**Background**

Growers with small, steep or wet plots, and the contractors who spray for them, need to treat crops where a tractor can't go. They buy from a farm-equipment dealer's catalogue, carry the machine in a pick-up and repair it in a farm workshop. The product is a battery-powered, multi-rotor crop-spraying drone. It sells at a middle price, so cost matters at every piece, though not ahead of safe flight.

**Goals**

- Carry 16 L (16 kg) of spray.
- Hover fully loaded for 0.17 h on about 4.7 kW.
- Give at least 1.8 times the full weight in thrust, for gusts.
- Spray at least 2.8 L/min in all, at 3 bar.
- Fold without tools to 950 x 950 x 750 mm.
- Let a workshop change one damaged arm alone.

**Constraints**

- Volume: 2,000 a year.
- Mass: at most 25 kg with battery and empty tank, for two people to lift.
- Battery: the trade's 12-cell pack, 44.4 V, 22 Ah, 280 x 160 x 96 mm, 6.1 kg, changed in the field.
- Spray tips: standard flat-fan tips with a 15 mm flange. Tank outlet: G1/4.
- Handling: a 100 N push at any motor, ready to fly or folded.
- Landing: full tank, one side first, at twice the aircraft's weight.
- Environment: sun, rain, dust and crop chemicals, 5 to 40 °C. Spray must not reach the electrics.
- Making: a general equipment maker with machining, sheet-metal, press, welding, moulding, casting, finishing and electronics lines, and the usual suppliers of stock, castings, forgings, rubber, motors and fittings. It has no fibre-laying shop.

## Design

## What has to be lifted

The mass budget is 20.1 kg with battery and empty tank. Adding up the pieces points to 22.6 kg, so I size for the heavier figure: 22.6 + 16 = 38.6 kg, or 379 N. Each of four rotors then carries 95 N in hover. I set full thrust at 216 N each.

The worst cases are:

- **Arm at full thrust:** 216 N x 0.434 m = 94 N m at the fold.
- **Hand on a folded arm:** 100 N x 0.435 m = 43 N m on the stop.
- **Landing on one skid:** 2 x 379 N over two legs = 379 N each.

## Rotors, fold and battery place

| Choice | Alternative | Why it loses |
|---|---|---|
| Four 34 inch rotors | Four of 28 inch | At equal thrust, power goes with 1/diameter: 4.7 x 34/28 = 5.7 kW. The 0.80 kWh budget lasts 8.4 minutes |
| | Six of 28 inch | Same disc area, and it could survive a dead motor, but needs two more motors, controllers and folds |
| Arms fold sideways | Arms fold down | The arm reaches 511 mm past a fold 538 mm up, so its lamp hangs under 30 mm from the ground |
| Battery on top of the tank | Battery under it | The sump is 202 mm up. The pack would hang at 106 mm, under every drip |

The motors stand 800 mm from the centre. Neighbours are 1,131 mm apart and the rotors are 864 mm across, which leaves 267 mm between discs. All arms swing 130° clockwise. The blades fold back along them, and the outermost blade edge lies about 415 mm from the centre line.

## Turning the rotors

Torque and thrust both rise with speed squared, so hover needs 7.6 x 95/216 = 3.3 N m. The direct-drive outrunner gives 3.8 N m continuously and 7.6 N m at 80 A. A gearbox would add wear and noise for torque that is already there.

Two 6001 bearings, 24 mm apart, carry the rotor. A screw in the shaft's end holds it against the lift. Bell and base are die-cast, and their bearing, stator and shaft seats are turned afterwards.

With no carbon available, the blades are glass-filled nylon, 5.6 mm thick between 60 and 210 mm from the pivot for stiffness against flutter. Each turns on a steel bush between two 4 mm plates, and the block between the plates stops it.

## An arm that folds and still carries thrust

The arm tube is 40 x 1 mm in 7075. At the hub's edge, full thrust gives 216 x 584 / 1,165 = 108 MPa. Stiffness sets the diameter: as a cantilever from there the tip rises 9 mm, where a 30 x 1 tube would rise 21 mm.

At the fold, a nylon socket and a forged knuckle meet as two tapered half shells. A hand-turned collar wedges them together, then backs off 36 mm and stays on the tube. If it works loose, the pin's fork takes the moment: 94 N m / 42 mm = 2.2 kN at each eye. The nylon socket's stress, with the collar loose or tight, must be worked out before flight. Disc springs on the pin give 4.5 N m of friction, which keeps a folded arm in place while the aircraft is carried upright. It can't keep an open arm from folding in flight if the collar is left undone, since the rotor's torque reaches 7.6 N m. Each fold therefore needs a sprung catch that holds the open arm without the collar. That need is missed: the collar covers most of the joint, so a place for the catch, a hold well above 7.6 N m and a release by hand have still to be worked out.

Each arm's root lies in two saddles between hub tub and deck. Thrust puts 216 x 672 / 48 = 3.0 kN on the outer saddle, upward against the deck. The clamp screws therefore run through washers into sleeve nuts, and pull on no moulded-in thread.

## Tank, spray line and legs

The tank hangs between the legs from their upper rungs. Rotation moulding suits its dents and pockets at 2,000 a year without a costly tool. It can't hold accurate threads, so the necks are moulded separately and spin-welded on.

Two size 04 tips give 3.2 L/min at 3 bar; size 03 would give 2.4. They hang on lances under the rear rotors, 1,117 mm apart, and fold with the arms. A spring-loaded valve at each tip stops drips.

The legs are 20 x 1 mm tube, splayed 20°. On a one-skid landing the sideways part is 379 x sin 20° = 130 N. At the upper rung's bolt hole, 366 mm up the leg, that gives 47 N m on 194 mm³, or 245 MPa. 7075 yields at about 500.

## Materials and processes at 2,000 a year

| Pieces | Material | Process, and what it asks |
|---|---|---|
| Hub tub and deck, fold socket and collar, leg sockets, skid tees, lance feet, lamp bases, controller saddles and straps, blades | PA6-GF30 | Moulded: draft, even walls. Seats and the collar's thread are cut afterwards |
| Canopy; board cover; lamp lens | ASA; PC V0; PC | Moulded |
| Motor base and bell, controller cover | A380 | Die-cast, fits turned or drilled |
| Arm tubes, legs, skids | 7075-T6 | Sawn, drilled in jigs |
| Motor mount | 6061-T6 | Extruded, milled, slit |
| Fold knuckle | 6061-T6 | Forging bought in; the collar's cone, the faces that meet the socket, the leads' way, pockets, bores and thread machined |
| Arm roots, mast, spacers, rungs, leg clamps, propeller blocks, lance tubes | 6061-T6 | Turned or sawn |
| Propeller plates | 7075-T6 | Laser, then reamed |
| Trays, hangers, brackets | 5052-H32 | Laser, brake where bent |
| Motor shaft; magnet yoke; fold and pivot bushes | 42CrMo4; S235; stainless 303 | Turned; the shaft hardened and ground |
| Tank; necks; caps and strainer | HDPE; HDPE; PP | Rotomoulded; moulded; moulded |
| Flat gaskets; shaped seals and skid feet | EPDM, foam; EPDM | Die-cut; pressed |

Bought in are stators and magnets, bearings, battery, pump, flow meter, hoses, nozzles, radars, antenna and flight electronics.

## Power and liquid across the joints

The distribution board feeds each arm through an XT90 plug: about 27 A in hover, 80 A at most, against 45 A and 90 A. Four arms at 80 A make 320 A, within the battery plug's 350 A peak. That plug, at the rear, is the only isolator.

Arm leads run inside the tubes. They cross the fold on the pin's side, and a loose coil pays out the 65 mm that folding takes. The spray hoses run outside, clipped under the rear arms, so a leak stays out of the tubes.

## Building and changing an arm

The tub takes its board, then the leg ladders and the fitted-out tank. The deck goes on loosely. Each finished arm slides into its saddles, is set by one locator screw, and is clamped by four more. Avionics, lances, canopy and propellers follow.

An arm comes out the same way, once canopy and avionics tray are off and its leads are unplugged. A rear arm's spray hose must come off too. The battery has 19 mm above it and needs about 6 mm of lift to clear its rear lip.

## Check against the brief

- **16 L, and 1.8 times the weight in thrust:** the tank's room is about 19 L: 10 in its middle 210 mm, 5 ahead of that and 4 behind. The thrust is to be tested: the drive is sized for 4 x 216 = 864 N, or 2.3 times, and the speed cap below still leaves about twice, but no blade has been spun, and top speed falls with the pack's voltage.
- **0.17 h at 4.7 kW:** to be tested. It takes 0.80 of the pack's 0.98 kWh, and needs motors and controllers about 85% efficient, with blades that lift 95 N on 3.3 N m. That asks about 78% of an ideal rotor, much for moulded nylon: if they fall short, their twist and chord must change.
- **25 kg:** not shown yet. The estimated 22.6 kg leaves under a tenth, and the catches add to it, so the first aircraft must be weighed. Aluminium tubes cost mass that carbon would save.
- **Folded size:** met, about 830 x 830 x 649 mm against 950 x 950 x 750. The blades' friction washers don't hold them when the aircraft is tilted, so four loose foam holders must come in the box, one to strap each pair of folded blades to its arm for carrying. They aren't in the model yet.
- **2.8 L/min at 3 bar:** the tips pass 3.2. The pump's 5 L/min is an open-flow rating, so its flow at 3 bar is to be tested. Its 3.5 bar limit leaves 0.5 for hoses and valves; if they take more, it needs a stronger head.
- **100 N push:** to be tested. Ready to fly, it puts 43 N m on the closed joint, under half of full thrust's 94, but sideways. Folded, the stop sees 43 N m / 13.9 mm = 3.1 kN, a mean of 29 MPa, and far more at its middle because the heel is drafted.
- **Landing:** to be tested. The legs hold, and so do the skids, at 379 x 172 / 270 = 241 MPa beside the tees. The nylon leg sockets and their threaded inserts are the doubt: up to 130 N x 488 mm = 63 N m reaches each socket, and the inserts' pull has to be derived from it.
- **Weather:** not met yet, and to be tested. The canopy is screwed only at its ends, so its foam is barely squeezed along the flanks. A lip inside the skirt backs it up. The motors' air vents admit spray, so their windings need a sealing coat, not specified yet. Sun and crop chemicals on plastics and rubbers, and the drives' heat at 40 °C, are still to be checked.
- **One arm changed alone, battery, tips, G1/4:** met. Five screws free an arm, the battery has 281 x 163 mm between its lips, the tips' seat is 15 mm across, and the outlet cap is tapped G1/4.
- **Middle price:** not costed; every piece must be priced before release.

Four weak spots remain. The knuckle's web is estimated at 140 MPa. Die-cast A380 yields at 160, and a casting may hide pores. That is too little for a piece that holds an arm in flight, and socket and collar leave no room for a thicker web. The knuckle is therefore forged in 6061-T6, which yields at about 240 MPa, or 240 / 140 = 1.7 times the estimate, and the first ones must be loaded. Its fatigue life, at 140 x 95 / 216 = 62 MPa in hover with gusts on top, is still to be calculated. Warm blades may flutter from an estimated 5,000 rpm, against 4,430 at the pack's nominal voltage and 5,040 unloaded on a fresh charge, and must be spun before flight. The speed controllers therefore cap them at 5,000 / 1.2 = 4,170 rpm, which still leaves about twice the weight in thrust. A dead motor brings the aircraft down, since four rotors leave no spare: the opposite one must then idle for balance, and the other two would need 379 / 2 = 190 N each, about all they give at the speed cap. The flight controller therefore arms only once the plot's border is loaded, and holds the aircraft within it. The manual has the plot cleared of people, together with a strip round it as wide as the aircraft can travel while it falls. The hazard stays open: the buyer has yet to say whether that is enough, or six rotors are wanted. The fourth weak spot is the fold's catch: the model below lacks it, and no aircraft should be released until each fold has one.

design.py (build123d, millimetres) builds the pieces and their assembly, and ends with product, the parts list, where each made piece names the folder of its shop programs. Part 1 of 4:

FILE: design.py
"""16 L crop-spraying quadcopter: four folding arms, 34 inch rotors, two lances. The filler is at the front, toward -x."""

import math
from functools import cache

from build123d import *


# ---- Layout
ARM_ANGLES = (45, 135, 225, 315)  # rear far, front far, front near, rear near
ARM_Z, FOLD_R, MOTOR_R = 538, 366, 800  # arm axis above the floor; fold pin and motor from the centre
TUBE_D, TUBE_WALL, BOND = 40, 1, 0.1  # arm tube, and the play of a bonded seat
DRAFT, RIB_DRAFT, DIE_DRAFT = 1.5, 0.7, 2
COVE = 0.8  # radius in the mouldings' inside corners, at the roots of walls, ribs and bosses
CLEAR = {3: 3.4, 4: 4.5, 5: 5.5, 6: 6.6}  # clearance holes
SNUG = {3: 3.1, 4: 4.2}  # holes in which a screw locates
BOARD_HOLE = 3.2  # for M3, in a circuit board
PITCH = {3: 0.5, 4: 0.7, 5: 0.8, 6: 1, 8: 1.25}
INSERT_L = {3: 5, 4: 8}  # brass inserts; the hole is 1 wider than the thread
SIDES = (1, -1)

# ---- Hub and canopy; heights from the arm axis
HUB_END, HUB_FLANK = 193, 188  # half length; half width
HUB_PLAN = [(HUB_END, -84), (HUB_END, 84), (97, 180), (-16, HUB_FLANK), (-97, 180), (-HUB_END, 84), (-HUB_END, -84), (-97, -180), (-16, -HUB_FLANK), (97, -180)]
HUB_WALL, HUB_RIB, HUB_SLOPE = 2.5, 1.6, 15
HUB_TOP, HUB_BAND, HUB_FLOOR, HUB_PAN, CHANNEL_X = 25, -4, -33, -43, 99
GILLS = (-20, -8, 4, 16, 28, 40)  # ribs under each arm
ROOT_D, ROOT_FROM, RING_FROM, RING_TO, RING_D = 43, 119, 198, 216, 50
SADDLES, CLAMP_Y, LOCATOR_R, LOCATOR_TOP = (128, 176), 29, 154, 29
HUB_GAP, SEAM_T = 0.5, 1.5  # tub and deck each stop this short of the arms' plane, and so squeeze the roots; foam between them
WELL_FLOOR, WELL_D, WELL_WALL = 6, 12.6, 1.9  # seats of the clamp's washers above, and of its sleeve nuts below
SLEEVE_NUT, SLEEVE_HOLE = (6, 2 * WELL_FLOOR - 0.2, 12, 2), 6.2  # barrel, length, head, height: it dowels the deck, and stops it after 0.2 of squeeze
BAY_Y, BAY_RIB_X, BAY_RIB_TOP = 102.5, 57.5, -21
NOOK = [(100, 145), (104, 145), (112, 153), (100, 165)]  # between the channel's step, the wall and a clamp boss, the floor runs on
NOOK_CORE, NOOK_CORE_D = (103.7, 155.7), 3.6  # a pin cores the nook out
HATCH = (72, 62)  # half sizes of the deck's hatch
PDB_HOLES, PDB_Z, PDB_SIZE, PDB_T = (54, 42), -23, (120, 96), 2.6
GROMMETS, GROMMET_D = ((20, 126), (-32, 126), (-32, -126)), 22  # battery leads; pump; sensors
LANES = ([(-5, 0, 8.5), (5, 0, 8.5)], [(-4, 0, 4), (0, 3, 2.5), (4, 0, 2.5)], [(4, 3, 2.5), (-4, 3, 3), (-2, -3, 3), (3, -3, 3)])  # place and diameter of each lead in them
ROOT_GROMMET = (39, 8)  # free diameter and length: it stops the arm tube, which is open to the weather at the fold
ROOT_POWER, ROOT_PULSE, ROOT_ANTENNA = [(s * 8, -2, 4.2) for s in SIDES], (7, 7, 2.5), (-7, 7, 3)  # place and diameter of each lead in it
BREATHER_AT, BREATHER_HOLE, BREATHER = (0, -66), 10, (18, 0.3)  # the barometer's way to the air, above the battery; diameter and thickness of the mesh on it
DAMPERS, DAMPER_H = (84, 44), 8
EARS, EAR_D = (200, 45), 9.4  # canopy screws
TAB_HALF, TAB_SLOT = 7, (5.2, 3.6)  # the canopy's tabs; their slots take up what canopy and deck shrink apart
GASKET_W, FOAM_T, GASKET_T, GASKET_SET = 7, 2.5, 2, 1.6  # the canopy's foam and the caps' rubber, free and squeezed
DECK_LIP = 7.5  # stands up inside the canopy's skirt, and turns back what passes the foam on the flanks, where no screw squeezes it
CANOPY_H, CANOPY_R, CANOPY_WALL, CANOPY_EDGE, CANOPY_LEAN, TAB_T = 59.5, 480, 2.2, 6, 4, 3
MAST_R, MAST_D, MAST_FOOT, MAST_TOP, MAST_BORE, PUCK_D = 206, 16, 29.5, 84, 8, 56  # the bore passes the antenna's plug
MAST_SEAT, MAST_SPIGOT, MAST_FLAT, MAST_HOLE = 12, (11.95, 8.5), 5.2, 8.2  # a flat on each spigot keeps the compass's heading
MAST_SCREW_Z, PUCK_NECK, PUCK_BASE, PUCK_TOP = 4.5, 6, 12.5, 20  # set screws from the mast's shoulders; heights from its top
MAST_FLARE, MAST_BLANK = 5.5, 64  # radius between the mast's foot and its ring; that ring as turned
SOCKET_HOLES = [(x, y) for x in (-17.5, 17.5) for y in (133.5, 162)]  # from the leg's plane and the centre line

# ---- Electrics in the hub
ARM_PLUGS, AUX_PLUGS = (36, 22), ((-30, 0), (30, 0))  # XT90 at four corners; XT30 for pump and regulator
XT90, XT30 = (21, 10, 20, 10.9, 6), (10.2, 5.2, 10, 5, 2.7)  # length, width, height, pin pitch, hole
TERMINALS, TERMINAL_SIZE, TERMINAL_PINS = ((-11, 32), (11, 32)), (16, 10), (2.54, 1.5, 6)  # battery minus and plus, M6; pitch, hole and rows of their pins
PALM_T, CRIMP_Z, CRIMP_END = 2, 2.5, 22  # the battery leads' lugs
COVER_H, COVER_WALL, HOOD = 16, 1.8, (22, 21, 48, 21)  # over the terminals: half width, from and to, height
TRAY_SIZE, TRAY_T = (184, 104), 1.5
TRAY_WINDOWS = [(0, s * 39, 96, 18) for s in SIDES]  # centre and size
CONTROLLER, REGULATOR, RECEIVER = (0, 76, 48, 20), (62, 32, 50, 14), (-60, 26, 44, 12)  # x, and size

# ---- Arm fold; x from the pin's station
PIN_Y, FOLD_ANGLE, BUSH_D = -34, 130, 8  # the arm swings clockwise from above
SLEEVE_FROM, SLEEVE_D, TUBE_STOP = -76, 46, -2
BLOCK_FROM, BLOCK_TO, BLOCK_Y, BLOCK_Z, COVER_SCREW_Z = 2, 14, 26.5, 24, 19
LUG_IN, LUG_WEB, LUG_OUT, LUG_R, LUG_EYE, LUG_RIB, KNUCKLE_D, SHIM_T = 17, 21, 25, 12, 17, 3, 16, 0.5
TONGUE_TO, CONE_AT, CONE_D, CONE_ANGLE, WAY_D, SCARF = 55, 20, 52, 2.6, 40.6, 1
BARREL_TO, BARREL_SEAT, DOWEL_X = 91, 57.5, 76
COLLAR_THREAD, COLLAR_PITCH, COLLAR_TURNS, COLLAR_OFF = 48, 3, 12, 13  # M48 x 3; turns that free the fold, and that park the collar on the tube
COLLAR_D, COLLAR_DRAFT, COLLAR_NOSE, COLLAR_TO, COLLAR_RIBS = 58, 1.7, 86, 103, 16
COLLAR_GROOVE, CORD = (98.6, 101.3, 21.7), 2  # from, to and floor: its O-ring is squeezed 15% on the tube, and keeps the collar from walking
TUBE_LEAD_IN = (1.5, 0.5)  # length and depth, 18 degrees, at both ends of the outer tube: for the collar's O-ring and the knuckle's bore
CROSS_BOLT_X, RIVETS_X, RIVET_GRIP, BOLT_SEAT = -16, (-56, -24), 4.2, 24
FOLD_COVER_W, FOLD_COVER_T = 10, 1
HEEL_L, STOP_Y, STOP_T, CHORD_Y, CHORD_T = 15.5, -28, 3.2, -11.5, 3  # the folded stop; the wall that braces the knuckle's half shell
WEB_CORES, WEB_CORE_D = ((10, -19), (9, -29)), 4.5  # the arm's lift twists the web from the knuckle's eye to its half shell, so only round holes lighten it
EYE_COVE, SHELL_COVE, WAY_COVE, LUG_BEVEL = 3, 4, 10, 2.5  # radii at both ends of that web and in the corners of the leads' way; the fork's edges clear them
SHELL_POCKET_Y, SHELL_LAND_Z = -20, 11.5  # the outer wall of the half shell's pockets, and the flat in which it ends
FOLD_BUSH = (BUSH_D - 0.03, 5.2, 0.5 - LUG_OUT, LUG_OUT - 0.5)  # outside, bore and ends: shorter than the fork, so that the nut sets the friction
KNUCKLE_BORE, CROSS_HOLE, DOWEL_HOLE = BUSH_D + 0.05, 6.2, 4.05
BARREL_THREAD_FROM, COLLAR_NUT, COLLAR_SHOULDER = 60, (65.5, 91), 97  # the collar has 5.5 more to go than its wedge needs: 0.5 on the cone's diameter
BOLT_SLEEVE, BRAID_D, BRAID = (8, 6.2, 36), 10, [(-60, -9.5), (-14, -9.5), (12, -6.3), (50, -6.3), (72, -8), (85, -8)]  # the leads cross in a braid, on the pin's side

# ---- Motor pod; x from the motor's axis, heights from the arm's
MOUNT_FROM, MOUNT_TO, MOUNT_D, DECK_Y, DECK_UNDER, DECK_TOP = -65, 46, 47, 32, 15, 19
EAR_FROM, EAR_TO, EAR_Y, EAR_CORNER, SLIT, SOLE_Y, SOLE_TOP, SOLE_Z = -46, 26, 7, 5.5, 2, 19, -34, -37
MOUNT_WINDOWS, WINDOW_SIZE, PINCH_X, PINCH_Z = (-32, -4, 24), (12, 22), (-36, -10, 16), -28
MOTOR_FEET, TRAY_FEET, LANCE_X, LANCE_HOLES, LAMP_PIN_X = (29, 27.5), (-59, 22), -10, (15, 14), 39
TUBE_PINS_X = (-48, 10)  # two more locators in each side
CAN_D, BASE_Z, BASE_TOP, BASE_WALL = 104, 25, 43.5, 2.2
BEARING, BEARING_Z, TOWER_TOP, BASE_BORE = (12, 28, 8), (34, 58), 66, 25  # 6001; undersides of the two
INNER_SPACER, OUTER_SPACER = (15.5, 12.2), (27.9, 25)  # outside and bore
STATOR_D, STATOR_BORE, STATOR_Z, STACK, SLOTS, POLES, AIR_GAP = 96, 62, 48, 16, 36, 42, 0.5
YOKE_BORE, YOKE_FROM, YOKE_TO = 101, 44.5, 72
BELL_SPIGOT, BELL_PARTING, BELL_TOP, BELL_WALL, BELL_VENTS = 67, 73, 77, 2.2, 8
BELL_FIT, SHAFT_TAP = YOKE_BORE - 0.06, (5, 12)  # the spigot is bonded in the yoke
BOSS_D, BOSS_TOP, PROP_PCD, SPIGOT_D, SHAFT_SEAT = 44, 85, 31, 18, 14  # propeller seat: four M4 on 31 round an 18 spigot
RETAINER_D, RETAINER_BORE, RETAINER_T, RETAINER_R, RETAINER_ANGLES = 46, 25.5, 1.5, 19, (30, 150, 270)
PHASE_WAY = (12, 30.5)  # half width and floor of the notch for the phase leads

# ---- Speed controller, on top of the tube
ESC_FROM, ESC_TO, ESC_Y, ESC_RIM, ESC_WALL, NECK_Y, NECK_TO = -214, -65, 27, 27.5, 2, 14, -53.5
ESC_ROOF = [(ESC_TO + 5, 46.5), (-116, 47), (-140, 52), (-184, 51), (-198, 39), (ESC_FROM - 2, 33)]
SINK_X, SINK_UNDER, SINK_FLOOR, SINK_PITCH = (-144, -84), 37, 39.5, 9.6  # cooling well over the MOSFETs
ESC_SKIRT, ESC_SKIRT_Z, ESC_SADDLES = (-186, -78), 8, (-140, -84)
ESC_BOARD, ESC_BOARD_Y, ESC_BOARD_Z, BOARD_T = (-201.5, -68), 22.5, 31, 1.6
STRAP_X, STRAP_Y, STRAP_W, STRAP_GAP = -197, 26, 10, 0.5
ESC_HOLES, NOTCH_Z, NOTCH_REACH = [(x, s * 18.5) for x in (STRAP_X, -72.5) for s in SIDES], 37.5, 4  # the cover's screws stand in notches at its corners
ESC_GASKET, COVER_RIM = (3.2, 1.5), ESC_RIM + 1  # width and free thickness of the foam, which the cover's rim squeezes by a third
LEAD_SLOT_X, LEAD_SLOT = -179.5, (25, 16)  # in saddle and tube: it passes an XT90
PHASE_PLUG, PHASE_Z, PHASE_LEAD, PHASE_SEAL = (23, 11, 8), 38.5, 3.2, (-62, 6)  # length, width, height; the leads' height and diameter; the seal's start and length
POWER_PADS, SIGNAL_PAD, PHASE_PAD_X, PHASE_PADS, WIRE_HOLE = (-185, 4.5), (-177.5, 3.5), -75, (-8, 0, 8), 3.75

# ---- Lamp
LENS_D, LENS_FROM, LENS_TO, LAMP_SEAT, LAMP_BOARD_D, LAMP_BOARD_X = 46, MOUNT_TO + 0.3, 74, 37, 34, 55
LENS_RIBS, LENS_RIB = 10, (2.4, 0.8)  # width and height
LAMP_FLAT = 20  # on the base's flange: the gate's stub stays clear of the lens
LAMP_LEAD, LAMP_GROMMET_D, LAMP_WALL, THIN_LEAD, LAMP_PLUG = (0, -10), 5, 2.2, 2.5, (-140, -118)

# ---- Propeller, 34 x 14 inch; heights from the arm axis
PIVOT_X, PIVOT_D, PIVOT_BORE, BLADE_ROOT_R, BLADE_ROOT_T, BLADE_HUB, BLADE_NECK, BLADE_T = 36, 12, 6.2, 18.8, 11.2, 19.5, 24, 5.6
BLADE_ROWS = [(30, 36, 5.2, 0), (60, 47, BLADE_T, 10), (90, 59, BLADE_T, 17.5), (120, 63, BLADE_T, 17.6), (150, 62, BLADE_T, 15.8), (180, 58, BLADE_T, 14), (210, 53, BLADE_T, 12.5), (240, 48, 5.4, 11.3),
              (270, 43, 5, 10.4), (300, 37, 4.3, 9.6), (332, 32, 3.5, 8.9), (364, 25, 2.6, 8.2), (396, 14, 1.6, 7.6)]  # from the pivot: chord, thickness, pitch angle; stiff against flutter
BLADE_CAMBER, BLADE_EDGE = 0.04, 0.8
BLADE_HEEL = 18  # a flat behind the eye, on which the gate's stub stays clear of the block
PLATE_T, PLATE_END_R, PROP_BLOCK, THRUST_WASHER_T = 4, 12, (34, 44, 13), 1
WAVE_GAP = PROP_BLOCK[2] - BLADE_ROOT_T - THRUST_WASHER_T  # under each blade's root
PLATE_BORE, BLOCK_BORE = SPIGOT_D + 0.05, SPIGOT_D + 2
ROTOR_PHASES = (-38, 20, -15, 12)

# ---- Landing gear; stations run up each leg from the skid
LEG_X, LEG_D, LEG_WALL, LEG_SPLAY = 75, 20, 1, 20
SKID_Y, SKID_Z, SKID_HALF, FOOT_L, FOOT_D, FOOT_END = 336, 14, 285, 68, 28, 4
LEG_TOP = (ARM_Z + HUB_FLOOR - SKID_Z) / math.cos(math.radians(LEG_SPLAY))  # station of the hub's floor
LEG_FROM, LEG_TO, LEG_BOLTS = 10.5, 514.5, (28, 500)
TEE_HALF, TEE_TOP, TEE_D, BOLT_PAD, CLAMP_GAP = 20.5, 38, 25, 14, 0.25
RUNGS, RUNG, RUNG_HALF = (145, 366), (5, 16), 62  # stations; thickness and height of the flat bar
SPARE_STATION, RUNG_HOLES = 325, (15, 2.5)  # holes for other loads: one across each leg, two down through each rung
CLAMP_D, CLAMP_H, CLAMP_TAB, CLAMP_REACH, CLAMP_BOLT = 25, 22, 3.5, 25, 19
RUNG_BACK = CLAMP_TAB + RUNG[0]  # from the legs' plane
SOCKET_L, SOCKET_FLANGE, SOCKET_X, SOCKET_Y, SOCKET_BORE = 34, 4, 22, (-15, 29), LEG_D + 0.05
LEAD_REACH, TIES = 16.5, ((0, 412), (1, 430), (1, 260), (2, 430), (2, 260))  # leads beside the legs; leg and station of their ties

# ---- Tank; heights from its belt, the widest line
TANK_Z, TANK_WALL, TANK_EDGE = 319, 3, 9
TANK_HALF, TANK_FRONT, TANK_REAR = 190, -352, 197  # half width
TANK_TOP, NOSE_TOP, STEP_TOP, LEDGE_Z, TANK_BOTTOM, SUMP_Z = 57, 40, 47, 19, -102, -117
TANK_KEEL = [(TANK_FRONT + 1, 50), (TANK_FRONT, 12), (-243, -66), (-140, TANK_BOTTOM), (70, TANK_BOTTOM), (112, -93), (165, -68), (TANK_REAR, -35), (174, TANK_TOP), (0, TANK_TOP)]
TANK_CHEEK, TANK_TIP = (-198, 175, -28), (TANK_FRONT, 52, 12)
TANK_FACETS = [((0, TANK_HALF, 0), (100, TANK_HALF, 0), (0, 165, TANK_TOP)), ((0, TANK_HALF, 0), (100, TANK_HALF, 0), (0, 135, TANK_BOTTOM)),
               ((-146, TANK_HALF, 0), TANK_CHEEK, (-141, 165, TANK_TOP)), (TANK_CHEEK, (-198, 142, NOSE_TOP), TANK_TIP), (TANK_CHEEK, (-199, 150, -75), TANK_TIP),
               ((140, TANK_HALF, 0), (TANK_REAR, 118, -35), (128, 165, TANK_TOP)), ((140, TANK_HALF, 0), (TANK_REAR, 118, -35), (135, 135, TANK_BOTTOM))]
LEDGE_X, LEDGE_Y, STRAP_WAY = 100, 146, 3
FILLER_X, FILLER_THREAD, FILLER_H, FILLER_BORE = -285, 116, 40, 100  # M116 x 3
OUTLET_X, OUTLET_THREAD, OUTLET_H, OUTLET_BORE = -198, 42, 15, 24  # M42 x 3
NECK_PITCH, NECK_WALL, NECK_FOOT, CAP_WALL = 3, 4.2, 3, 3
NECK_STUB, RELIEF_SHORT = 5, 0.3  # chucking stub on a neck as moulded; a thread's relief ends this short of the face behind it
VENT_BORE, TETHER_RING, TETHER_ANGLE = 5, (20, 11.4, 1.5), 145  # the ring turns freely under the vent's head
TANK_INSERT, TANK_PIT = (8, 1, 10), 7.2
FILLER_NUT, OUTLET_NUT, FILLER_SKIRT, OUTLET_SKIRT = (19, 36), (4, 12), 5, 2  # where each cap's thread runs and its skirt ends, from the tank
LOBES, LOBE_R, LOBE_FROM, LOBE_TOP, CAP_WINDOW = 8, 68, 23, 51, (34, 4, 13)
G14, G14_PITCH, OUTLET_BOSS = 13.16, 1.337, 8  # ISO 228 G1/4 for the elbow
STRAINER_FLOOR, STRAINER_WALL, STRAINER_RIM, STRAINER_SLOT = -28, 1.6, 1.8, 0.8  # its slots are finer than the tips' 1.4 bore
POCKET_X, POCKET_Y, POCKET_TOP = -232, 46, -7  # for the front radar
NICHE_X, NICHE_Y, NICHE_TOP = 92, 44, -78  # for the height radar
HANGER_HOLES = [(x, s * 165) for s in SIDES for x in (-80, 0, 80)]
PLATE_HOLES, PUMP_PLATE_HOLES = [(x, s * 92) for x in (-112, 112) for s in SIDES], [(x, s * 96) for x in (-88, 46) for s in SIDES]
FRONT_HOLES, REAR_HOLES, NICHE_HOLES = [(-276, s * 24) for s in SIDES], [(146, s * 24) for s in SIDES], [(118, s * 27) for s in SIDES]

# ---- Sheet metal on the tank
HANGER_T, HANGER_BEND, HANGER_EDGE, HANGER_X, HANGER_WEB = 3, 3, 154, (62, 90), 16
SHEET_T, SHEET_BEND, TANK_HOLE = 2, 2, 6.6  # holes for the tank's M5 screws allow for its shrinkage
BATTERY_X, BATTERY, BATTERY_PLATE, BATTERY_PLATE_T = -6, (280, 160, 96), (-145, 133, 99), 1.5
FRONT_STOP, SIDE_LIP, REAR_LIP = (45, 22), (55, 15), (45, 6.5)  # half width and height above the bend; the battery is lifted over the rear one
STRAPS_X, WEBBING, PAD, PAD_Y = 77, (20, 1.5), (240, 20, 2), 66
PLUG_Z, POLE_Y, POLE_D, CLINCH_HOLE = 50, 7, 7, 4.2  # above the battery's floor
PLATE_SLOTS = [(x, s * 38) for x in range(-96, 97, 24) for s in SIDES]
PUMP_PLATE, PUMP_TAB, PUMP_TAB_ANGLE, SPLITTER_X, SPLITTER_HOLE = (-97, 55, 104), (138, 20, 27), 62, 37, 16
PUMP_PLATE_WINDOWS = [(-45, s * 76, 64, 40) for s in SIDES] + [(16, s * 42, 44, 68) for s in SIDES]
BRACKET_Y, FRONT_BRACKET, REAR_BRACKET, REAR_LEAN = 32, (-284, 36, 72), (137, 43, 80), 76  # from x, flat, flange
RADAR_SCREWS, LAMP_SCREWS = [(s * 22, y) for s in SIDES for y in (16, 62)], [(s * 22, 50) for s in SIDES]  # on the flanges

# ---- Spray gear
LANCE_D, LANCE_WALL, LANCE_FROM, LANCE_TO, LANCE_SLOT, LANCE_SLOT_Z = 16, 1, -44, -160, (10, 30), -118  # heights from the arm axis
LANCE_FLANGE, LANCE_BLOCK, LANCE_SLEEVE = 3, (32, -54), (21, -100)  # thickness; diameter and lower end
VALVE_Z, VALVE_SEAT, VALVE_LIFT, POPPET_T, SPRING_TO = -176.5, 18, 1.5, 4.5, 35  # along the valve from the lance
DIAPHRAGM_X, DIAPHRAGM_T, DIAPHRAGM_SET = 20, 1.2, 1  # its rim free, and as the cap squeezes it
NOZZLE_SOCKET, NOZZLE_PORT, NOZZLE_SCREW = 13, 19, (12.5, 25.5)  # depth; the push-in port's mouth and the screw's seat, from the valve's axis
SPRING_D, SPRING_WIRE = 8.4, 0.8
PUMP_X, PUMP_HEAD_Y, PUMP_Z, PUMP_FEET, PORT_Z = -45, -42, 182, (31, 22), 177
PUMP_FOOT_T, LEVEL_SENSOR = 6, (14, 90)
HOSE_LANE, ARM_CLIPS, LEG_CLIP = (-16, -31), (262, 520), (430, 16.5, 200)  # beside and under the arm; radii; station, reach and angle on the rear legs
TEE_AT, ELBOW_Z, HOSE_D, SUCTION_D, PUSH_IN = (2, 3, 199), 153, 8, 12, 10

# ---- Standard parts: head diameter and height, key; nut across flats, metal and overall height
CAP_HEADS = {3: (5.5, 3, 2.5), 4: (7, 4, 3), 5: (8.5, 5, 4)}
BUTTON_HEADS = {3: (5.7, 1.65, 2), 4: (7.6, 2.2, 2.5), 5: (9.5, 2.75, 3), 6: (10.5, 3.3, 4)}
LOCK_NUTS = {4: (7, 3.2, 5), 5: (8, 4.7, 6.2), 6: (10, 5.2, 7)}
LARGE_WASHER, THICK_WASHER, DISC_STACK = (15, 5.3, 1.2), (15, 5.3, 2), 1.55  # DIN 9021 and DIN 7349 M5; two disc springs as squeezed
CLAMP_WASHER, M6_WASHER, M3_WASHER = (12, 4.3, 1), (12, 6.4, 1.6), (7, 3.2, 0.5)  # DIN 9021 M4, and ISO 7089


# ---------------------------------------------------------------- Features


def rod(a, b, d, d_end=None):
    """A cylinder, or a cone, from a to b."""
    way = Vector(b) - Vector(a)
    at = Plane(a, z_dir=way)
    return Solid.make_cylinder(d / 2, way.length, at) if d_end in (None, d) else Solid.make_cone(d / 2, d_end / 2, way.length, at)


def lean(height, draft):
    return abs(height) * math.tan(math.radians(draft))


def post(x, y, z0, z1, d, draft=0):
    """An upright round, d across at z0, that narrows toward z1."""
    return rod((x, y, z0), (x, y, z1), d, d - 2 * lean(z1 - z0, draft))


def flat(points, at=Plane.XY):
    return at * Face(Wire.make_polygon([(*p, 0) for p in points]))


def spun(profile, axis=Axis.Z):
    """The profile of (radius, station) points, revolved about Z or X."""
    face = flat(profile, Plane.XZ) if axis == Axis.Z else flat([(s, -r) for r, s in profile], Plane.XZ)
    return Solid.revolve(face, 360, axis)


def inset(points, by):
    """An anticlockwise polygon with its sides moved inward."""
    out = []
    for a, b, c in zip(points[-1:] + points, points, points[1:] + points[:1]):
        n, m = (Vector(p[1] - q[1], q[0] - p[0]).normalized() for p, q in ((a, b), (b, c)))
        out.append(tuple(Vector(b) + (n + m) * (by / (1 + n.dot(m))))[:2])
    return out


def prism(points, z0, z1, draft=0, r=0):
    """An anticlockwise polygon at z0, with corners of radius r, that narrows toward z1."""
    ends, rings = [], []
    for z, by in ((z0, 0), (z1, lean(z1 - z0, draft))):
        rings.append([(*p, z) for p in inset(points, by)])
        face = Face(Wire.make_polygon(rings[-1]))
        ends.append(face.fillet_2d(r - by, face.vertices()) if r else face)
    if not draft:
        return Solid.extrude(ends[0], (0, 0, z1 - z0))
    if r:
        return Solid.make_loft([end.outer_wire() for end in ends], ruled=True)
    low, high = rings
    return Solid(Shell(ends + [Face(Wire.make_polygon([low[k - 1], low[k], high[k], high[k - 1]])) for k in range(len(low))])).fix()


def block(x0, x1, y0, y1, z0, z1, draft=0, r=0):
    (x0, x1), (y0, y1) = sorted((x0, x1)), sorted((y0, y1))
    return prism([(x0, y0), (x1, y0), (x1, y1), (x0, y1)], z0, z1, draft, r)


def rib(a, b, root, tip, t, draft=RIB_DRAFT):
    """A rib from a to b, t thick at its tip."""
    a, b = Vector(a), Vector(b)
    side = Vector(a.Y - b.Y, b.X - a.X).normalized() * (t / 2)
    return prism([tuple(p)[:2] for p in (a - side, b - side, b + side, a + side)], tip, root, -draft)


def across(points, y0, y1):
    """A side profile of (x, z) points, extruded from y0 to y1."""
    return Solid.extrude(flat(points, Plane.XZ.offset(-y0)), (0, y1 - y0, 0))


def cut(*tools):
    add(list(tools), mode=Mode.SUBTRACT)


def creases(solid, way):
    """Its sharp edges: the outside ones (way 1), or the inside ones (-1)."""
    beside = {}
    for face in solid.faces():
        for edge in face.edges():
            beside.setdefault(edge, []).append(face)
    folds = [(edge, *(face.normal_at(edge @ 0.5) for face in faces)) for edge, faces in beside.items() if len(faces) == 2]
    return [edge for edge, a, b in folds if way * a.cross(b).dot(edge % 0.5) > 0.5]


def coved(room, r=COVE):
    """Each cell of a room that is open on z = 0, with its corners rounded."""
    return [cell.fillet(r, [edge for edge in creases(cell, 1) if abs(edge.center().Z) > 0.01]) for cell in room.solids()]


def corners(x, y):
    return [(sx * x, sy * y) for sx in SIDES for sy in SIDES]


def polar(r, angle):
    return r * math.cos(math.radians(angle)), r * math.sin(math.radians(angle))


def turned(shapes, angles):
    return [Rot(0, 0, a) * s for a in angles for s in shapes]


def tapped(at, way, d, depth, blind=False, pitch=None):
    """A tapped hole at its major diameter; a blind one with the drill's run-on and point."""
    at, way, core = Vector(at), Vector(way), d - (pitch or PITCH[d])
    if not blind:
        return rod(at, at + way * depth, d)
    end = depth + 3 * (d - core)
    return Plane(at, z_dir=way) * spun([(0, 0), (d / 2, 0), (d / 2, depth), (core / 2, depth), (core / 2, end), (0, end + 0.3 * core)])


def ring(outer, bore, z0, z1, edge=0):
    """A sleeve along Z, its outer edges broken."""
    r = outer / 2
    side = [(r - edge, z0), (r, z0 + edge), (r, z1 - edge), (r - edge, z1)] if edge else [(r, z0), (r, z1)]
    return spun([(bore / 2, z0), *side, (bore / 2, z1)])


def flange_plane(length, angle, t, r):
    """Underside of a flange that is bent up by the angle (down, if negative) at y = length; y runs on from the bend."""
    pivot = t + r if angle > 0 else -r
    return Plane(Pos(0, length, pivot) * Rot(angle, 0, 0) * Pos(0, 0, -pivot))


def bend(x0, x1, length, angle, t, r):
    """The bent zone between a sheet on z = 0 and its flange."""
    edge = flat([(x0, 0), (x1, 0), (x1, t), (x0, t)], Plane.XZ.offset(-length))
    return Solid.revolve(edge, abs(angle), Axis((0, length, t + r if angle > 0 else -r), (math.copysign(1, angle), 0, 0)))


# ---------------------------------------------------------------- Hub


@cache
def tub_form(wall=0):
    """The tub's outside; with a wall, the room inside it."""
    rim = inset(HUB_PLAN, wall / math.cos(math.radians(HUB_SLOPE)))
    with BuildPart() as form:
        add([prism(rim, 0, HUB_BAND, DRAFT), prism(inset(rim, lean(HUB_BAND, DRAFT)), HUB_BAND, HUB_PAN + wall, HUB_SLOPE)])
        cut(block(-CHANNEL_X - wall, CHANNEL_X + wall, -250, 250, HUB_FLOOR + wall, HUB_PAN - 5, -HUB_SLOPE))
    return form.part


def deck_form(wall=0):
    return prism(inset(HUB_PLAN, wall), 0, HUB_TOP - wall, DRAFT)


def root_seats(reach=RING_TO):
    """Where the arm roots lie, and the smaller way for the leads through their stop."""
    return turned([rod((ROOT_FROM, 0, 0), (reach, 0, 0), ROOT_D), rod((ROOT_FROM - 8, 0, 0), (ROOT_FROM, 0, 0), 35)], ARM_ANGLES)


def saddle_ribs(root, tip):
    """The box of ribs in which one arm root lies."""
    stop = ROOT_FROM - 1.6
    sides = [rib((SADDLES[0], s * CLAMP_Y), (RING_TO, s * CLAMP_Y), root, tip, HUB_RIB) for s in SIDES]
    return sides + [rib((x, -y), (x, y), root, tip, 2.2) for x, y in ((stop, ROOT_D / 2), *[(x, CLAMP_Y) for x in (*SADDLES, LOCATOR_R)])]


def bay_ribs(root, tip):
    """Ribs between the arm roots."""
    ribs = [rib((-62, s * BAY_Y), (62, s * BAY_Y), root, tip, HUB_RIB) for s in SIDES]
    ribs += [rib((x, s * BAY_Y), (x, s * 200), root, tip, HUB_RIB) for s in SIDES for x in (-BAY_RIB_X, -8, BAY_RIB_X)]
    ribs += [rib((s * BAY_Y, -62), (s * BAY_Y, 62), root, tip, HUB_RIB) for s in SIDES]
    return ribs + [rib((s * BAY_Y, y), (s * 200, y), root, tip, HUB_RIB) for s in SIDES for y in (-EARS[1], 0, EARS[1])]


def clamp_spots():
    return [tuple(Vector(x, s * CLAMP_Y).rotate(Axis.Z, a))[:2] for a in ARM_ANGLES for x in SADDLES for s in SIDES]


def socket_spots():
    return [(sx * LEG_X + x, sy * y) for sx, sy in corners(1, 1) for x, y in SOCKET_HOLES]


def clamp_cores():
    """The wells under the tub's clamp bosses, for the sleeve nuts."""
    return [post(x, y, -WELL_FLOOR, HUB_PAN - 1, WELL_D, -RIB_DRAFT) for x, y in clamp_spots()]


def socket_cores():
    return [post(x, y, HUB_FLOOR - 1, HUB_FLOOR + 10, 5) for x, y in socket_spots()]


@cache
def make_hub_tub():
    floor = HUB_FLOOR + HUB_WALL
    with BuildPart() as room:  # ribs and bosses
        add(tub_form(HUB_WALL))
        cut(*turned(saddle_ribs(HUB_PAN, 0), ARM_ANGLES), *bay_ribs(HUB_PAN, BAY_RIB_TOP))
        cut(*[post(x, y, 0, HUB_PAN, WELL_D + 2 * WELL_WALL, -RIB_DRAFT) for x, y in clamp_spots()],
            *[post(x, y, HUB_FLOOR + 12, HUB_FLOOR, 9, -1) for x, y in socket_spots()],
            *[post(x, y, PDB_Z, HUB_FLOOR, 7.5, -1) for x, y in corners(*PDB_HOLES)])
        for sx, sy in corners(1, 1):  # the nook, and a tie from the leg socket's boss to the saddle's rib
            boss = Vector(sx * (LEG_X + SOCKET_HOLES[2][0]), sy * SOCKET_HOLES[2][1])
            cut(prism([(sx * x, sy * y) for x, y in NOOK][::sx * sy], floor, HUB_PAN), rib(boss, boss - Vector(sx, sy) * 4.2, HUB_FLOOR, HUB_FLOOR + 12, 7, 1))
    with BuildPart() as tub:
        add(tub_form())
        add([Rot(0, 0, angle) * rib((184, side * y), (190.5, side * y), -15, HUB_PAN + 1, 2.4, DRAFT) for angle, side in zip(ARM_ANGLES, SIDES * 2) for y in GILLS])
        cut(*coved(room.part))
        cut(*root_seats(), *[post(x, y, floor + COVE, HUB_PAN + 3.5, NOOK_CORE_D, 3) for x, y in corners(*NOOK_CORE)])
        cut(*clamp_cores(), *socket_cores(), *[post(x, y, 0, -WELL_FLOOR, SLEEVE_NUT[0]) for x, y in clamp_spots()],
            *[post(x, y, PDB_Z, floor, 4) for x, y in corners(*PDB_HOLES)], *[post(x, y, HUB_FLOOR - 1, floor + 1, GROMMET_D) for x, y in GROMMETS],
            post(*BREATHER_AT, HUB_FLOOR - 1, floor + 1, BREATHER_HOLE))
        split(bisect_by=Plane.XY.offset(-HUB_GAP), keep=Keep.BOTTOM)
    return tub.part


def deck_wells():
    return [post(x, y, WELL_FLOOR, HUB_TOP + 1, WELL_D, -1) for x, y in clamp_spots()]


def locator_spots():
    return [polar(LOCATOR_R, a) for a in ARM_ANGLES]


def deck_inserts():
    return [post(x, y, HUB_TOP + 2, HUB_TOP - 7, 4) for x, y in corners(*DAMPERS) + corners(*EARS)] + [post(x, y, LOCATOR_TOP + 1, LOCATOR_TOP - 6, 4) for x, y in locator_spots()]


def ear_cores():
    return [post(x, y, -1, HUB_TOP - 9, 5.4, 1) for x, y in corners(*EARS)]


def hatch():
    return block(-HATCH[0], HATCH[0], -HATCH[1], HATCH[1], 15, HUB_TOP + 1, -1, r=20)


@cache
def make_hub_deck():
    under, lip = HUB_TOP - HUB_WALL, inset(HUB_PLAN, GASKET_W + 0.9)
    with BuildPart() as room:  # ribs and bosses
        add(deck_form(HUB_WALL))
        cut(*turned(saddle_ribs(HUB_TOP, 0), ARM_ANGLES), *bay_ribs(HUB_TOP, 12))
        cut(*[post(x, y, 0, HUB_TOP, WELL_D + 2 * WELL_WALL, -1) for x, y in clamp_spots()], *[post(x, y, HUB_TOP - 9, HUB_TOP, 7.5, -1) for x, y in corners(*DAMPERS)],
            *[post(x, y, 20, HUB_TOP, 8, -1) for x, y in locator_spots()], block(-HATCH[0] - 2, HATCH[0] + 2, -HATCH[1] - 2, HATCH[1] + 2, 17, HUB_TOP, -1, r=22))
    with BuildPart() as deck:
        add(deck_form())
        add([post(x, y, 0, HUB_TOP + GASKET_SET, EAR_D, 1) for x, y in corners(*EARS)] + [post(x, y, LOCATOR_TOP, under + 1, 8, -1) for x, y in locator_spots()])
        add([rib((math.copysign(HUB_END - 2, x), y), (x, y), 0, HUB_TOP, 2.4) for x, y in corners(*EARS)])
        add(prism(lip, under, HUB_TOP + DECK_LIP, 1).cut(prism(inset(lip, 1.8), under, HUB_TOP + DECK_LIP, -1)))  # holds the gasket out
        cut(*coved(room.part))
        cut(*root_seats(), hatch())
        cut(*deck_wells(), *deck_inserts(), *ear_cores(), *[post(x, y, 0, WELL_FLOOR, SLEEVE_HOLE) for x, y in clamp_spots()],
            *[post(x, y, 19, HUB_TOP, CLEAR[3]) for x, y in locator_spots()])
        split(bisect_by=Plane.XY.offset(HUB_GAP), keep=Keep.TOP)
    return deck.part


def canopy_form(wall=0):
    """A faceted skirt under a spherical crown."""
    with BuildPart() as form:
        add(prism(inset(HUB_PLAN, 0.7 + wall), 0, CANOPY_H + 5, CANOPY_LEAN, r=6 - wall + lean(CANOPY_H + 5, CANOPY_LEAN)))
        add(Solid.make_sphere(CANOPY_R - wall, Plane((0, 0, CANOPY_H - CANOPY_R), x_dir=(0, 0, -1), z_dir=(1, 0, 0))), mode=Mode.INTERSECT)
        fillet(form.faces().filter_by(GeomType.SPHERE).edges(), CANOPY_EDGE - wall)
    return form.part


@cache
def make_canopy():
    with BuildPart() as canopy:
        add(canopy_form())
        add([block(math.copysign(HUB_END - 4, x), x + math.copysign(TAB_HALF, x), y - TAB_HALF, y + TAB_HALF, 0, TAB_T, 2, r=3) for x, y in corners(*EARS)])
        cut(canopy_form(CANOPY_WALL))
        with BuildSketch():
            for x, y in corners(*EARS):
                with Locations((x, y)):
                    SlotOverall(*TAB_SLOT, rotation=math.degrees(math.atan2(y, x)))
        extrude(amount=TAB_T, mode=Mode.SUBTRACT)
    return canopy.part


def gasket_outlines():
    return inset(HUB_PLAN, 0.7), inset(HUB_PLAN, 0.7 + GASKET_W)


@cache
def make_canopy_gasket():
    outer, inner = gasket_outlines()
    with BuildPart() as gasket:
        add(prism(outer, 0, FOAM_T))
        cut(prism(inner, 0, FOAM_T))
    return gasket.part


def pdb_plugs():
    """Place and size of each socket on the distribution board."""
    return [(spot, XT90) for spot in corners(*ARM_PLUGS)] + [(spot, XT30) for spot in AUX_PLUGS]


@cache
def make_distribution_board():
    with BuildPart() as board:
        with BuildSketch():
            RectangleRounded(*PDB_SIZE, 4)
            with Locations(*corners(*PDB_HOLES)):
                Circle(BOARD_HOLE / 2, mode=Mode.SUBTRACT)
            for (x, y), (*_, pitch, pin) in pdb_plugs():
                with Locations(*[(x + s * pitch / 2, y) for s in SIDES]):
                    Circle(pin / 2, mode=Mode.SUBTRACT)
            pitch, pin, rows = TERMINAL_PINS
            with Locations(*TERMINALS), GridLocations(pitch, pitch, rows, rows):
                Circle(pin / 2, mode=Mode.SUBTRACT)
        extrude(amount=PDB_T)
    return board.part


def board_cover_form(wall=0):
    x, y = (size / 2 + COVER_WALL + 0.6 - wall for size in PDB_SIZE)
    half, start, end, high = HOOD
    return block(-x, x, -y, y, 0, COVER_H - wall, DRAFT, r=7 - wall) + block(wall - half, half - wall, start + wall, end - wall, 8, high - wall, DRAFT, r=3 - wall)


def board_cover_wells():
    return [post(x, y, 2, COVER_H + 1, 6.4, -1) for x, y in corners(*PDB_HOLES)]


def board_cover_notch():
    return block(TERMINALS[0][0] - 7, TERMINALS[1][0] + 7, PDB_SIZE[1] / 2 - 4, PDB_SIZE[1], -1, HOOD[3] - 3, 3)


@cache
def make_board_cover():
    with BuildPart() as room:
        add(board_cover_form(COVER_WALL))
        cut(*[post(x, y, 0, COVER_H - 1, 9.4, -1) for x, y in corners(*PDB_HOLES)])
    with BuildPart() as cover:
        add(board_cover_form())
        fillet(creases(cover.part, -1), COVE)
        cut(*coved(room.part, COVER_WALL / 3))
        cut(*board_cover_wells(), *[post(x, y, 0, 3, CLEAR[3]) for x, y in corners(*PDB_HOLES)], board_cover_notch())
        cut(*[block(x - size[0] / 2 - 1, x + size[0] / 2 + 1, y - size[1] / 2 - 1, y + size[1] / 2 + 1, COVER_H - 3, COVER_H + 1) for (x, y), size in pdb_plugs()])
    return cover.part


@cache
def make_avionics_tray():
    with BuildPart() as tray:
        with BuildSketch():
            RectangleRounded(*TRAY_SIZE, 8)
            for x, y, length, width in TRAY_WINDOWS:
                with Locations((x, y)):
                    SlotOverall(length, width, mode=Mode.SUBTRACT)
            with Locations(*corners(*DAMPERS)):
                Circle(CLEAR[3] / 2, mode=Mode.SUBTRACT)
        extrude(amount=TRAY_T)
    return tray.part


def root_profile(ring_d=RING_D):
    """The outside from its inner end: the body that the hub grips, and the ring that shows."""
    body, r = ROOT_D / 2, ring_d / 2
    return [(body - 0.5, ROOT_FROM), (body, ROOT_FROM + 0.5), (body, RING_FROM), (r - 0.5, RING_FROM), (r, RING_FROM + 0.5), (r, RING_TO - 1.5), (r - 1.5, RING_TO)]


def arm_root(ring_d):
    """Origin on the hub's centre line."""
    bore = (TUBE_D + BOND) / 2
    with BuildPart() as root:
        add(spun([(bore, ROOT_FROM), *root_profile(ring_d), (bore + 0.5, RING_TO), (bore, RING_TO - 0.5)], Axis.X))
        cut(post(LOCATOR_R, 0, 0, ROOT_D, SNUG[3]))
    return root.part


@cache
def make_arm_root():
    return arm_root(RING_D)


def mast_ring():
    """The ring with the mast's foot on it, as (y, z)."""
    with BuildSketch() as section:
        Circle(RING_D / 2)
        Rectangle(MAST_D, MAST_FOOT, align=(Align.CENTER, Align.MIN))
        fillet(section.vertices().filter_by_position(Axis.Y, 1, MAST_FOOT - 1), MAST_FLARE)
    return section.sketch


def foot_tap():
    """For the set screw that bears on the mast's lower flat."""
    return (RING_TO, 0, MAST_FOOT - MAST_SCREW_Z), (-1, 0, 0), 3, RING_TO - MAST_R - MAST_FLAT


@cache
def make_antenna_root():
    outline, blank = Plane.YZ.offset(ROOT_FROM) * mast_ring(), arm_root(MAST_BLANK)
    with BuildPart() as root:
        add(blank)
        extrude(outline, amount=RING_TO - ROOT_FROM, mode=Mode.INTERSECT)
        cut(post(MAST_R, 0, 0, MAST_FOOT, MAST_SEAT), tapped(*foot_tap()))
    return root.part


def mast_end():
    """One end of the mast from its tip inward, as (radius, distance from the shoulder)."""
    r, length = MAST_SPIGOT[0] / 2, MAST_SPIGOT[1]
    return [(r - 0.5, length), (r, length - 0.5), (r, 0), (MAST_D / 2 - 0.3, 0), (MAST_D / 2, -0.3)]


def mast_flats():
    """Where each spigot's flat starts, and the way in which it runs out."""
    return (-1, -1), (MAST_TOP - MAST_FOOT + 1, 1)


@cache
def make_antenna_mast():
    """A spigot at each end, with their flats in one plane; the antenna's lead runs down the bore."""
    top, length = MAST_TOP - MAST_FOOT, MAST_SPIGOT[1]
    with BuildPart() as mast:
        with BuildSketch(Plane.XZ):
            Polygon((MAST_BORE / 2, -length), *[(r, -z) for r, z in mast_end()], *[(r, top + z) for r, z in mast_end()[::-1]], (MAST_BORE / 2, top + length), align=None)
        revolve(axis=Axis.Z)
        cut(*[block(MAST_FLAT, MAST_D, -MAST_D, MAST_D, z, z + way * length) for z, way in mast_flats()])
    return mast.part


# ---------------------------------------------------------------- Arm fold


def cone_r(x):
    """Radius of the two half shells, on which the collar wedges."""
    return CONE_D / 2 - (x - CONE_AT) * math.tan(math.radians(CONE_ANGLE))


def scarf(side, x0, x1):
    """All on one side of the face at which the half shells meet."""
    y = [(x - (BLOCK_TO + TONGUE_TO) / 2) * math.tan(math.radians(SCARF)) for x in (x0, x1)]
    return prism([(x0, y[0]), (x1, y[1]), (x1, side * 60), (x0, side * 60)][::side], -40, 40)


def cover_spots(y):
    return [((BLOCK_FROM + BLOCK_TO) / 2, y, s * COVER_SCREW_Z) for s in SIDES]


def block_pocket():
    """Cores the block out from its side, between the cover's screws."""
    room = Rot(-90, 0, 0) * block(BLOCK_FROM + 2.5, BLOCK_TO - 2.5, 3.5 - COVER_SCREW_Z, COVER_SCREW_Z - 3.5, BLOCK_Y, 17, 1)
    return room.cut(rod((0, 0, 0), (20, 0, 0), SLEEVE_D))


def block_hollows():
    """Core its corners out from above and below, down to the sleeve."""
    return [block(BLOCK_FROM + 2.5, BLOCK_TO - 2.5, 6, BLOCK_Y - 11.5, s * BLOCK_Z, s * 15, 2).cut(rod((0, 0, 0), (20, 0, 0), SLEEVE_D)) for s in SIDES]


def fork_mouth(y):
    """Bevels the fork's inner edges, from the sleeve out to y."""
    return across([(BLOCK_TO - LUG_BEVEL, -LUG_IN), (BLOCK_TO, -LUG_IN - LUG_BEVEL), (BLOCK_TO, LUG_IN + LUG_BEVEL), (BLOCK_TO - LUG_BEVEL, LUG_IN)], y, -5)

@cache
def make_fold_socket(bored=True):
    """Not bored: as it leaves the mould."""
    bore, wall = (TUBE_D + BOND) / 2, SLEEVE_D / 2
    lug = [(-25, -7), (-17, STOP_Y - 1), (-9.5, PIN_Y - 7), (10.8, PIN_Y - 4.8), (BLOCK_TO, -30), (BLOCK_TO, -7)]
    with BuildPart() as socket:
        add(spun([(0, SLEEVE_FROM), (wall - 1.8, SLEEVE_FROM), (wall, SLEEVE_FROM + 8), (wall, BLOCK_TO), (0, BLOCK_TO)], Axis.X))
        tongue = spun([(0, BLOCK_TO), (cone_r(BLOCK_TO), BLOCK_TO), (cone_r(TONGUE_TO - 1), TONGUE_TO - 1), (cone_r(TONGUE_TO) - 0.8, TONGUE_TO), (0, TONGUE_TO)], Axis.X)
        add(tongue & scarf(1, 0, 60))
        add(across([(BLOCK_FROM, -BLOCK_Z), (BLOCK_TO, -BLOCK_Z), (BLOCK_TO, BLOCK_Z), (BLOCK_FROM, BLOCK_Z), (BLOCK_FROM - 0.4, 0)], -7, BLOCK_Y))
        add([post(CROSS_BOLT_X, 0, s * 18, s * BOLT_SEAT, 13, DRAFT) for s in SIDES])
        for s in SIDES:  # the fork, which can bear the flight load without the collar: each eye stands on a web, between two ribs
            add([prism(lug, s * LUG_IN, s * LUG_WEB), post(0, PIN_Y, s * LUG_IN, s * LUG_WEB, 2 * LUG_R), post(0, PIN_Y, s * LUG_WEB, s * LUG_OUT, LUG_EYE, RIB_DRAFT)])
            add([rib(a, b, s * LUG_WEB, s * (BLOCK_Z - 0.5), LUG_RIB) for a, b in (((-5, PIN_Y + 1), (-22, -7.5)), ((5, PIN_Y + 1), (BLOCK_TO - 3, -6)))])
        add(Rot(90, 0, 0) * block(-HEEL_L, STOP_T - HEEL_L, -LUG_IN - 1, LUG_IN + 1, -STOP_Y, 7, -RIB_DRAFT))  # the stop on which the heel lands
        cut(block(BLOCK_FROM, BLOCK_TO + 1, -40, -5, -LUG_IN, LUG_IN), fork_mouth(-40), block_pocket(), *block_hollows())
        seat = [(bore + 0.6, SLEEVE_FROM), (bore, SLEEVE_FROM + 0.6), (bore, TUBE_STOP)] if bored else [(bore - 0.2, SLEEVE_FROM), (bore - 1, TUBE_STOP)]
        cut(spun([(0, SLEEVE_FROM), *seat, (18.5, TUBE_STOP), (18.6, BLOCK_FROM), (20.2, BLOCK_FROM + 2), (WAY_D / 2 + 0.2, BLOCK_TO), (WAY_D / 2 + 0.7, TONGUE_TO), (0, TONGUE_TO)], Axis.X))
        cut(*[rod(a, b, 2.4) for a, b in zip(cover_spots(BLOCK_Y), cover_spots(BLOCK_Y - 9.5))])
        if bored:
            cut(post(0, PIN_Y, -30, 30, BUSH_D), post(CROSS_BOLT_X, 0, -30, 30, CROSS_HOLE), *[rod((x, -30, 0), (x, 30, 0), SNUG[3]) for x in RIVETS_X])
        else:
            cut(*[post(0, PIN_Y, s * LUG_IN, s * LUG_OUT, BUSH_D - 1, -DRAFT) for s in SIDES])
    return socket.part


def heel_outline():
    """Drawn as it lies on the stop, and turned back to the open arm."""
    face = STOP_Y - PIN_Y
    return [tuple(Vector(p).rotate(Axis.Z, FOLD_ANGLE) + Vector(0, PIN_Y))[:2] for p in ((-HEEL_L, face), (-HEEL_L, face - 4), (-3, -7), (-3, face))]


@cache
def make_fold_knuckle(bored=True):
    """Forged, then milled. Not bored: before its seats and thread are cut."""
    bore, start, butt, half = (TUBE_D + BOND) / 2, BLOCK_TO + 0.5, TONGUE_TO + 0.5, LUG_IN - SHIM_T
    web = [(2.6, PIN_Y + 3), (6, PIN_Y - 4), (start, -30), (start, -28), (start + 1.5, -26), (start + 1.5, CHORD_Y + 3), (8.8, CHORD_Y + 3), (2.6, -22)]
    step = Rot(90, 0, 0) * prism([(0, half), (start, half), (start + lean(half, DIE_DRAFT), 2 * half), (0, 2 * half)], -30, 30, r=SHELL_COVE)
    with BuildPart() as knuckle:
        shell = spun([(0, start - SHELL_COVE), (cone_r(start - SHELL_COVE), start - SHELL_COVE), (cone_r(butt), butt), (0, butt)], Axis.X)
        add(shell & scarf(-1, 0, 60))
        cut(step, step.mirror(Plane.XY))
        r = COLLAR_THREAD / 2 if bored else cone_r(butt)
        add(spun([(0, butt), (r, butt), (r, BARREL_TO - 2), (r - 2, BARREL_TO), (0, BARREL_TO)], Axis.X))
        for s in SIDES:
            add([post(0, PIN_Y, 0, s * half, KNUCKLE_D, DRAFT), prism(web, 0, s * half, DRAFT), prism(heel_outline(), 0, s * half, DRAFT)])
            cores = *[post(*at, s * (half + 1), s * CHORD_T / 2, WEB_CORE_D, DIE_DRAFT) for at in WEB_CORES], block(start + 4, butt - 4, SHELL_POCKET_Y, CHORD_Y - CHORD_T - 0.5, s * CHORD_T / 2, s * 26, -DIE_DRAFT, r=1.5)
            cut(*[core.fillet(0.8, core.faces().sort_by(Axis.Z)[(s - 1) // 2].edges()) for core in cores])
            cut(block(start + 4, butt - 4, -CONE_D / 2, SHELL_POCKET_Y + 3, s * SHELL_LAND_Z, s * 26, -DIE_DRAFT))
        way = spun([(0, 4), (WAY_D / 2 + 0.9, 4), (WAY_D / 2 + 0.2, butt), (0, butt)], Axis.X) & prism([(0, CHORD_Y - 0.8), (butt, CHORD_Y), (butt, 30), (0, 30)], -30, 30)
        cut(way.fillet(WAY_COVE, [edge for edge in creases(way, 1) if start < edge.center().X < TONGUE_TO]))
        fillet([edge for edge in creases(knuckle.part, -1) if 0 < edge.center().X < BUSH_D / 2], EYE_COVE)
        seat = [(bore, BARREL_SEAT), (bore, BARREL_TO - 0.6), (bore + 0.6, BARREL_TO)] if bored else [(bore - 1, BARREL_SEAT), (bore - 0.2, BARREL_TO)]
        cut(spun([(0, butt), (18.5, butt), (18.6, BARREL_SEAT), *seat, (0, BARREL_TO)], Axis.X))
        if bored:
            cut(post(0, PIN_Y, -30, 30, KNUCKLE_BORE), post(DOWEL_X, 0, -30, 30, DOWEL_HOLE))
        else:
            cut(*[post(0, PIN_Y, 0, s * half, BUSH_D - 1.6, -DRAFT) for s in SIDES])
    return knuckle.part


def collar_cone():
    """The collar's bore from its mouth to its thread, as (station, radius)."""
    return [(CONE_AT, cone_r(CONE_AT) + 0.6), (CONE_AT + 0.6, cone_r(CONE_AT + 0.6)), (TONGUE_TO + 1, cone_r(TONGUE_TO + 1)), (COLLAR_NUT[0], COLLAR_THREAD / 2 + 0.15)]


@cache
def make_fold_collar(threaded=True):
    """The cone is bored to size."""
    r, thread, (start, end), (near, far, floor) = COLLAR_D / 2, COLLAR_THREAD / 2, COLLAR_NUT, COLLAR_GROOVE
    nose, core, lip = r - lean(COLLAR_NOSE - CONE_AT, COLLAR_DRAFT), thread - COLLAR_PITCH / 2, TUBE_D / 2 + 0.3
    if threaded:
        inside = [*collar_cone(), (start, thread), (end, thread), (end, thread + 0.2), (COLLAR_SHOULDER - RELIEF_SHORT, thread + 0.2), (COLLAR_SHOULDER - RELIEF_SHORT, core), (COLLAR_SHOULDER, core), (COLLAR_SHOULDER, lip), (near, lip), (near, floor), (far, floor), (far, lip), (COLLAR_TO, lip)]
    else:
        inside = [*[(x, radius - 0.3) for x, radius in collar_cone()[:-1]], (start - 0.4, thread - 0.3), (start - 0.4, core - 0.1), (COLLAR_SHOULDER, core - 0.4), (COLLAR_SHOULDER, lip - 0.3), (COLLAR_TO, lip - 0.4)]
    with BuildPart() as collar:
        with BuildSketch():
            Polygon(*inside, (COLLAR_TO, 23.5), (COLLAR_SHOULDER, nose - 0.5), (COLLAR_NOSE, nose), (CONE_AT, r), align=None)
        revolve(axis=Axis.X)
        grip = Solid.make_loft([Wire.make_circle(size, Plane((x, 0, z), z_dir=(1, 0, 0))) for x, z, size in ((CONE_AT, r - 0.6, 1.2), (COLLAR_NOSE - 8, nose, 0.6))])
        add([Rot(360 * k / COLLAR_RIBS, 0, 0) * grip for k in range(COLLAR_RIBS)])
    return collar.part


@cache
def make_fold_cover():
    with BuildPart() as cover:
        with BuildSketch():
            RectangleRounded(FOLD_COVER_W, 2 * BLOCK_Z, 2)
            with Locations(*[(0, s * COVER_SCREW_Z) for s in SIDES]):
                Circle(1.6, mode=Mode.SUBTRACT)
        extrude(amount=FOLD_COVER_T)
    return cover.part


@cache
def make_fold_bush():
    with BuildPart() as bush:
        add(ring(*FOLD_BUSH, 0.3))
    return bush.part


def arm_tube(length):
    return rod((0, 0, 0), (length, 0, 0), TUBE_D).cut(rod((0, 0, 0), (length, 0, 0), TUBE_D - 2 * TUBE_WALL))


@cache
def make_inner_tube():
    fold = FOLD_R - ROOT_FROM
    with BuildPart() as tube:
        add(arm_tube(fold + TUBE_STOP))
        cut(post(LOCATOR_R - ROOT_FROM, 0, 0, TUBE_D, SNUG[3]), post(MAST_R - ROOT_FROM, 0, 0, TUBE_D, MAST_HOLE), post(fold + CROSS_BOLT_X, 0, -TUBE_D, TUBE_D, CROSS_HOLE))
        cut(*[rod((fold + x, -TUBE_D, 0), (fold + x, TUBE_D, 0), SNUG[3]) for x in RIVETS_X])
    return tube.part


def lead_slot(z0, z1, more=0, draft=0):
    """The way of the speed controller's leads, that much larger all round at z0; x runs from the motor's axis."""
    with BuildPart() as slot:
        with BuildSketch(Plane.XY.offset(z0)):
            with Locations((LEAD_SLOT_X, 0)):
                SlotOverall(*[size + 2 * more for size in LEAD_SLOT])
        extrude(amount=z1 - z0, taper=draft)
    return slot.part


@cache
def make_outer_tube():
    motor = MOTOR_R - FOLD_R - BARREL_SEAT
    end, r, (length, depth) = motor + MOUNT_TO, TUBE_D / 2, TUBE_LEAD_IN
    with BuildPart() as tube:  # the lead-ins' edges, the slot and the holes are deburred, and the O-ring goes on greased
        add(spun([(r - TUBE_WALL, 0), (r - depth, 0), (r, length), (r, end - length), (r - depth, end), (r - TUBE_WALL, end)], Axis.X))
        cut(post(DOWEL_X - BARREL_SEAT, 0, -TUBE_D, TUBE_D, DOWEL_HOLE), Pos(motor, 0, 0) * lead_slot(0, TUBE_D))
        cut(*[rod((motor + x, -TUBE_D, 0), (motor + x, TUBE_D, 0), SNUG[3]) for x in (*TUBE_PINS_X, LAMP_PIN_X)])
    return tube.part


# ---------------------------------------------------------------- Motor pod


def mount_section():
    """The extrusion, as (y, z): a ring with the motor's deck across its upper half, and the ears and the sole below."""
    with BuildSketch() as section:
        Circle(MOUNT_D / 2)
        for half, low, high in ((DECK_Y, DECK_UNDER, DECK_TOP), (EAR_Y, SOLE_Z, 0), (SOLE_Y, SOLE_Z, SOLE_TOP)):
            with Locations((0, (low + high) / 2)):
                Rectangle(2 * half, high - low)
        Circle(TUBE_D / 2, mode=Mode.SUBTRACT)
    return section.sketch


def mount_cuts():
    """What is milled through it, as (x, z): the windows, and the ears' ends."""
    with BuildSketch() as cuts:
        with Locations(*[(x, 0) for x in MOUNT_WINDOWS]):
            SlotOverall(WINDOW_SIZE[1], WINDOW_SIZE[0], rotation=90)
        with Locations((EAR_FROM - 20, -MOUNT_D / 2 - 15), (EAR_TO + 20, -MOUNT_D / 2 - 15)):
            RectangleRounded(40, 30, EAR_CORNER)
    return cuts.sketch


def mount_taps():
    """Mouth, way, thread and depth of the mount's tapped holes."""
    return ([((x, -EAR_Y, PINCH_Z), (0, 1, 0), 4, EAR_Y - SLIT / 2) for x in PINCH_X] + [((x, s * MOUNT_D / 2, 0), (0, -s, 0), 3, 4) for x in (*TUBE_PINS_X, LAMP_PIN_X) for s in SIDES]
            + [((TRAY_FEET[0], s * TRAY_FEET[1], DECK_TOP), (0, 0, -1), 3, DECK_TOP - DECK_UNDER) for s in SIDES]
            + [((LANCE_X + x, y, SOLE_Z), (0, 0, 1), 3, SOLE_TOP - SOLE_Z) for x, y in corners(*LANCE_HOLES)])
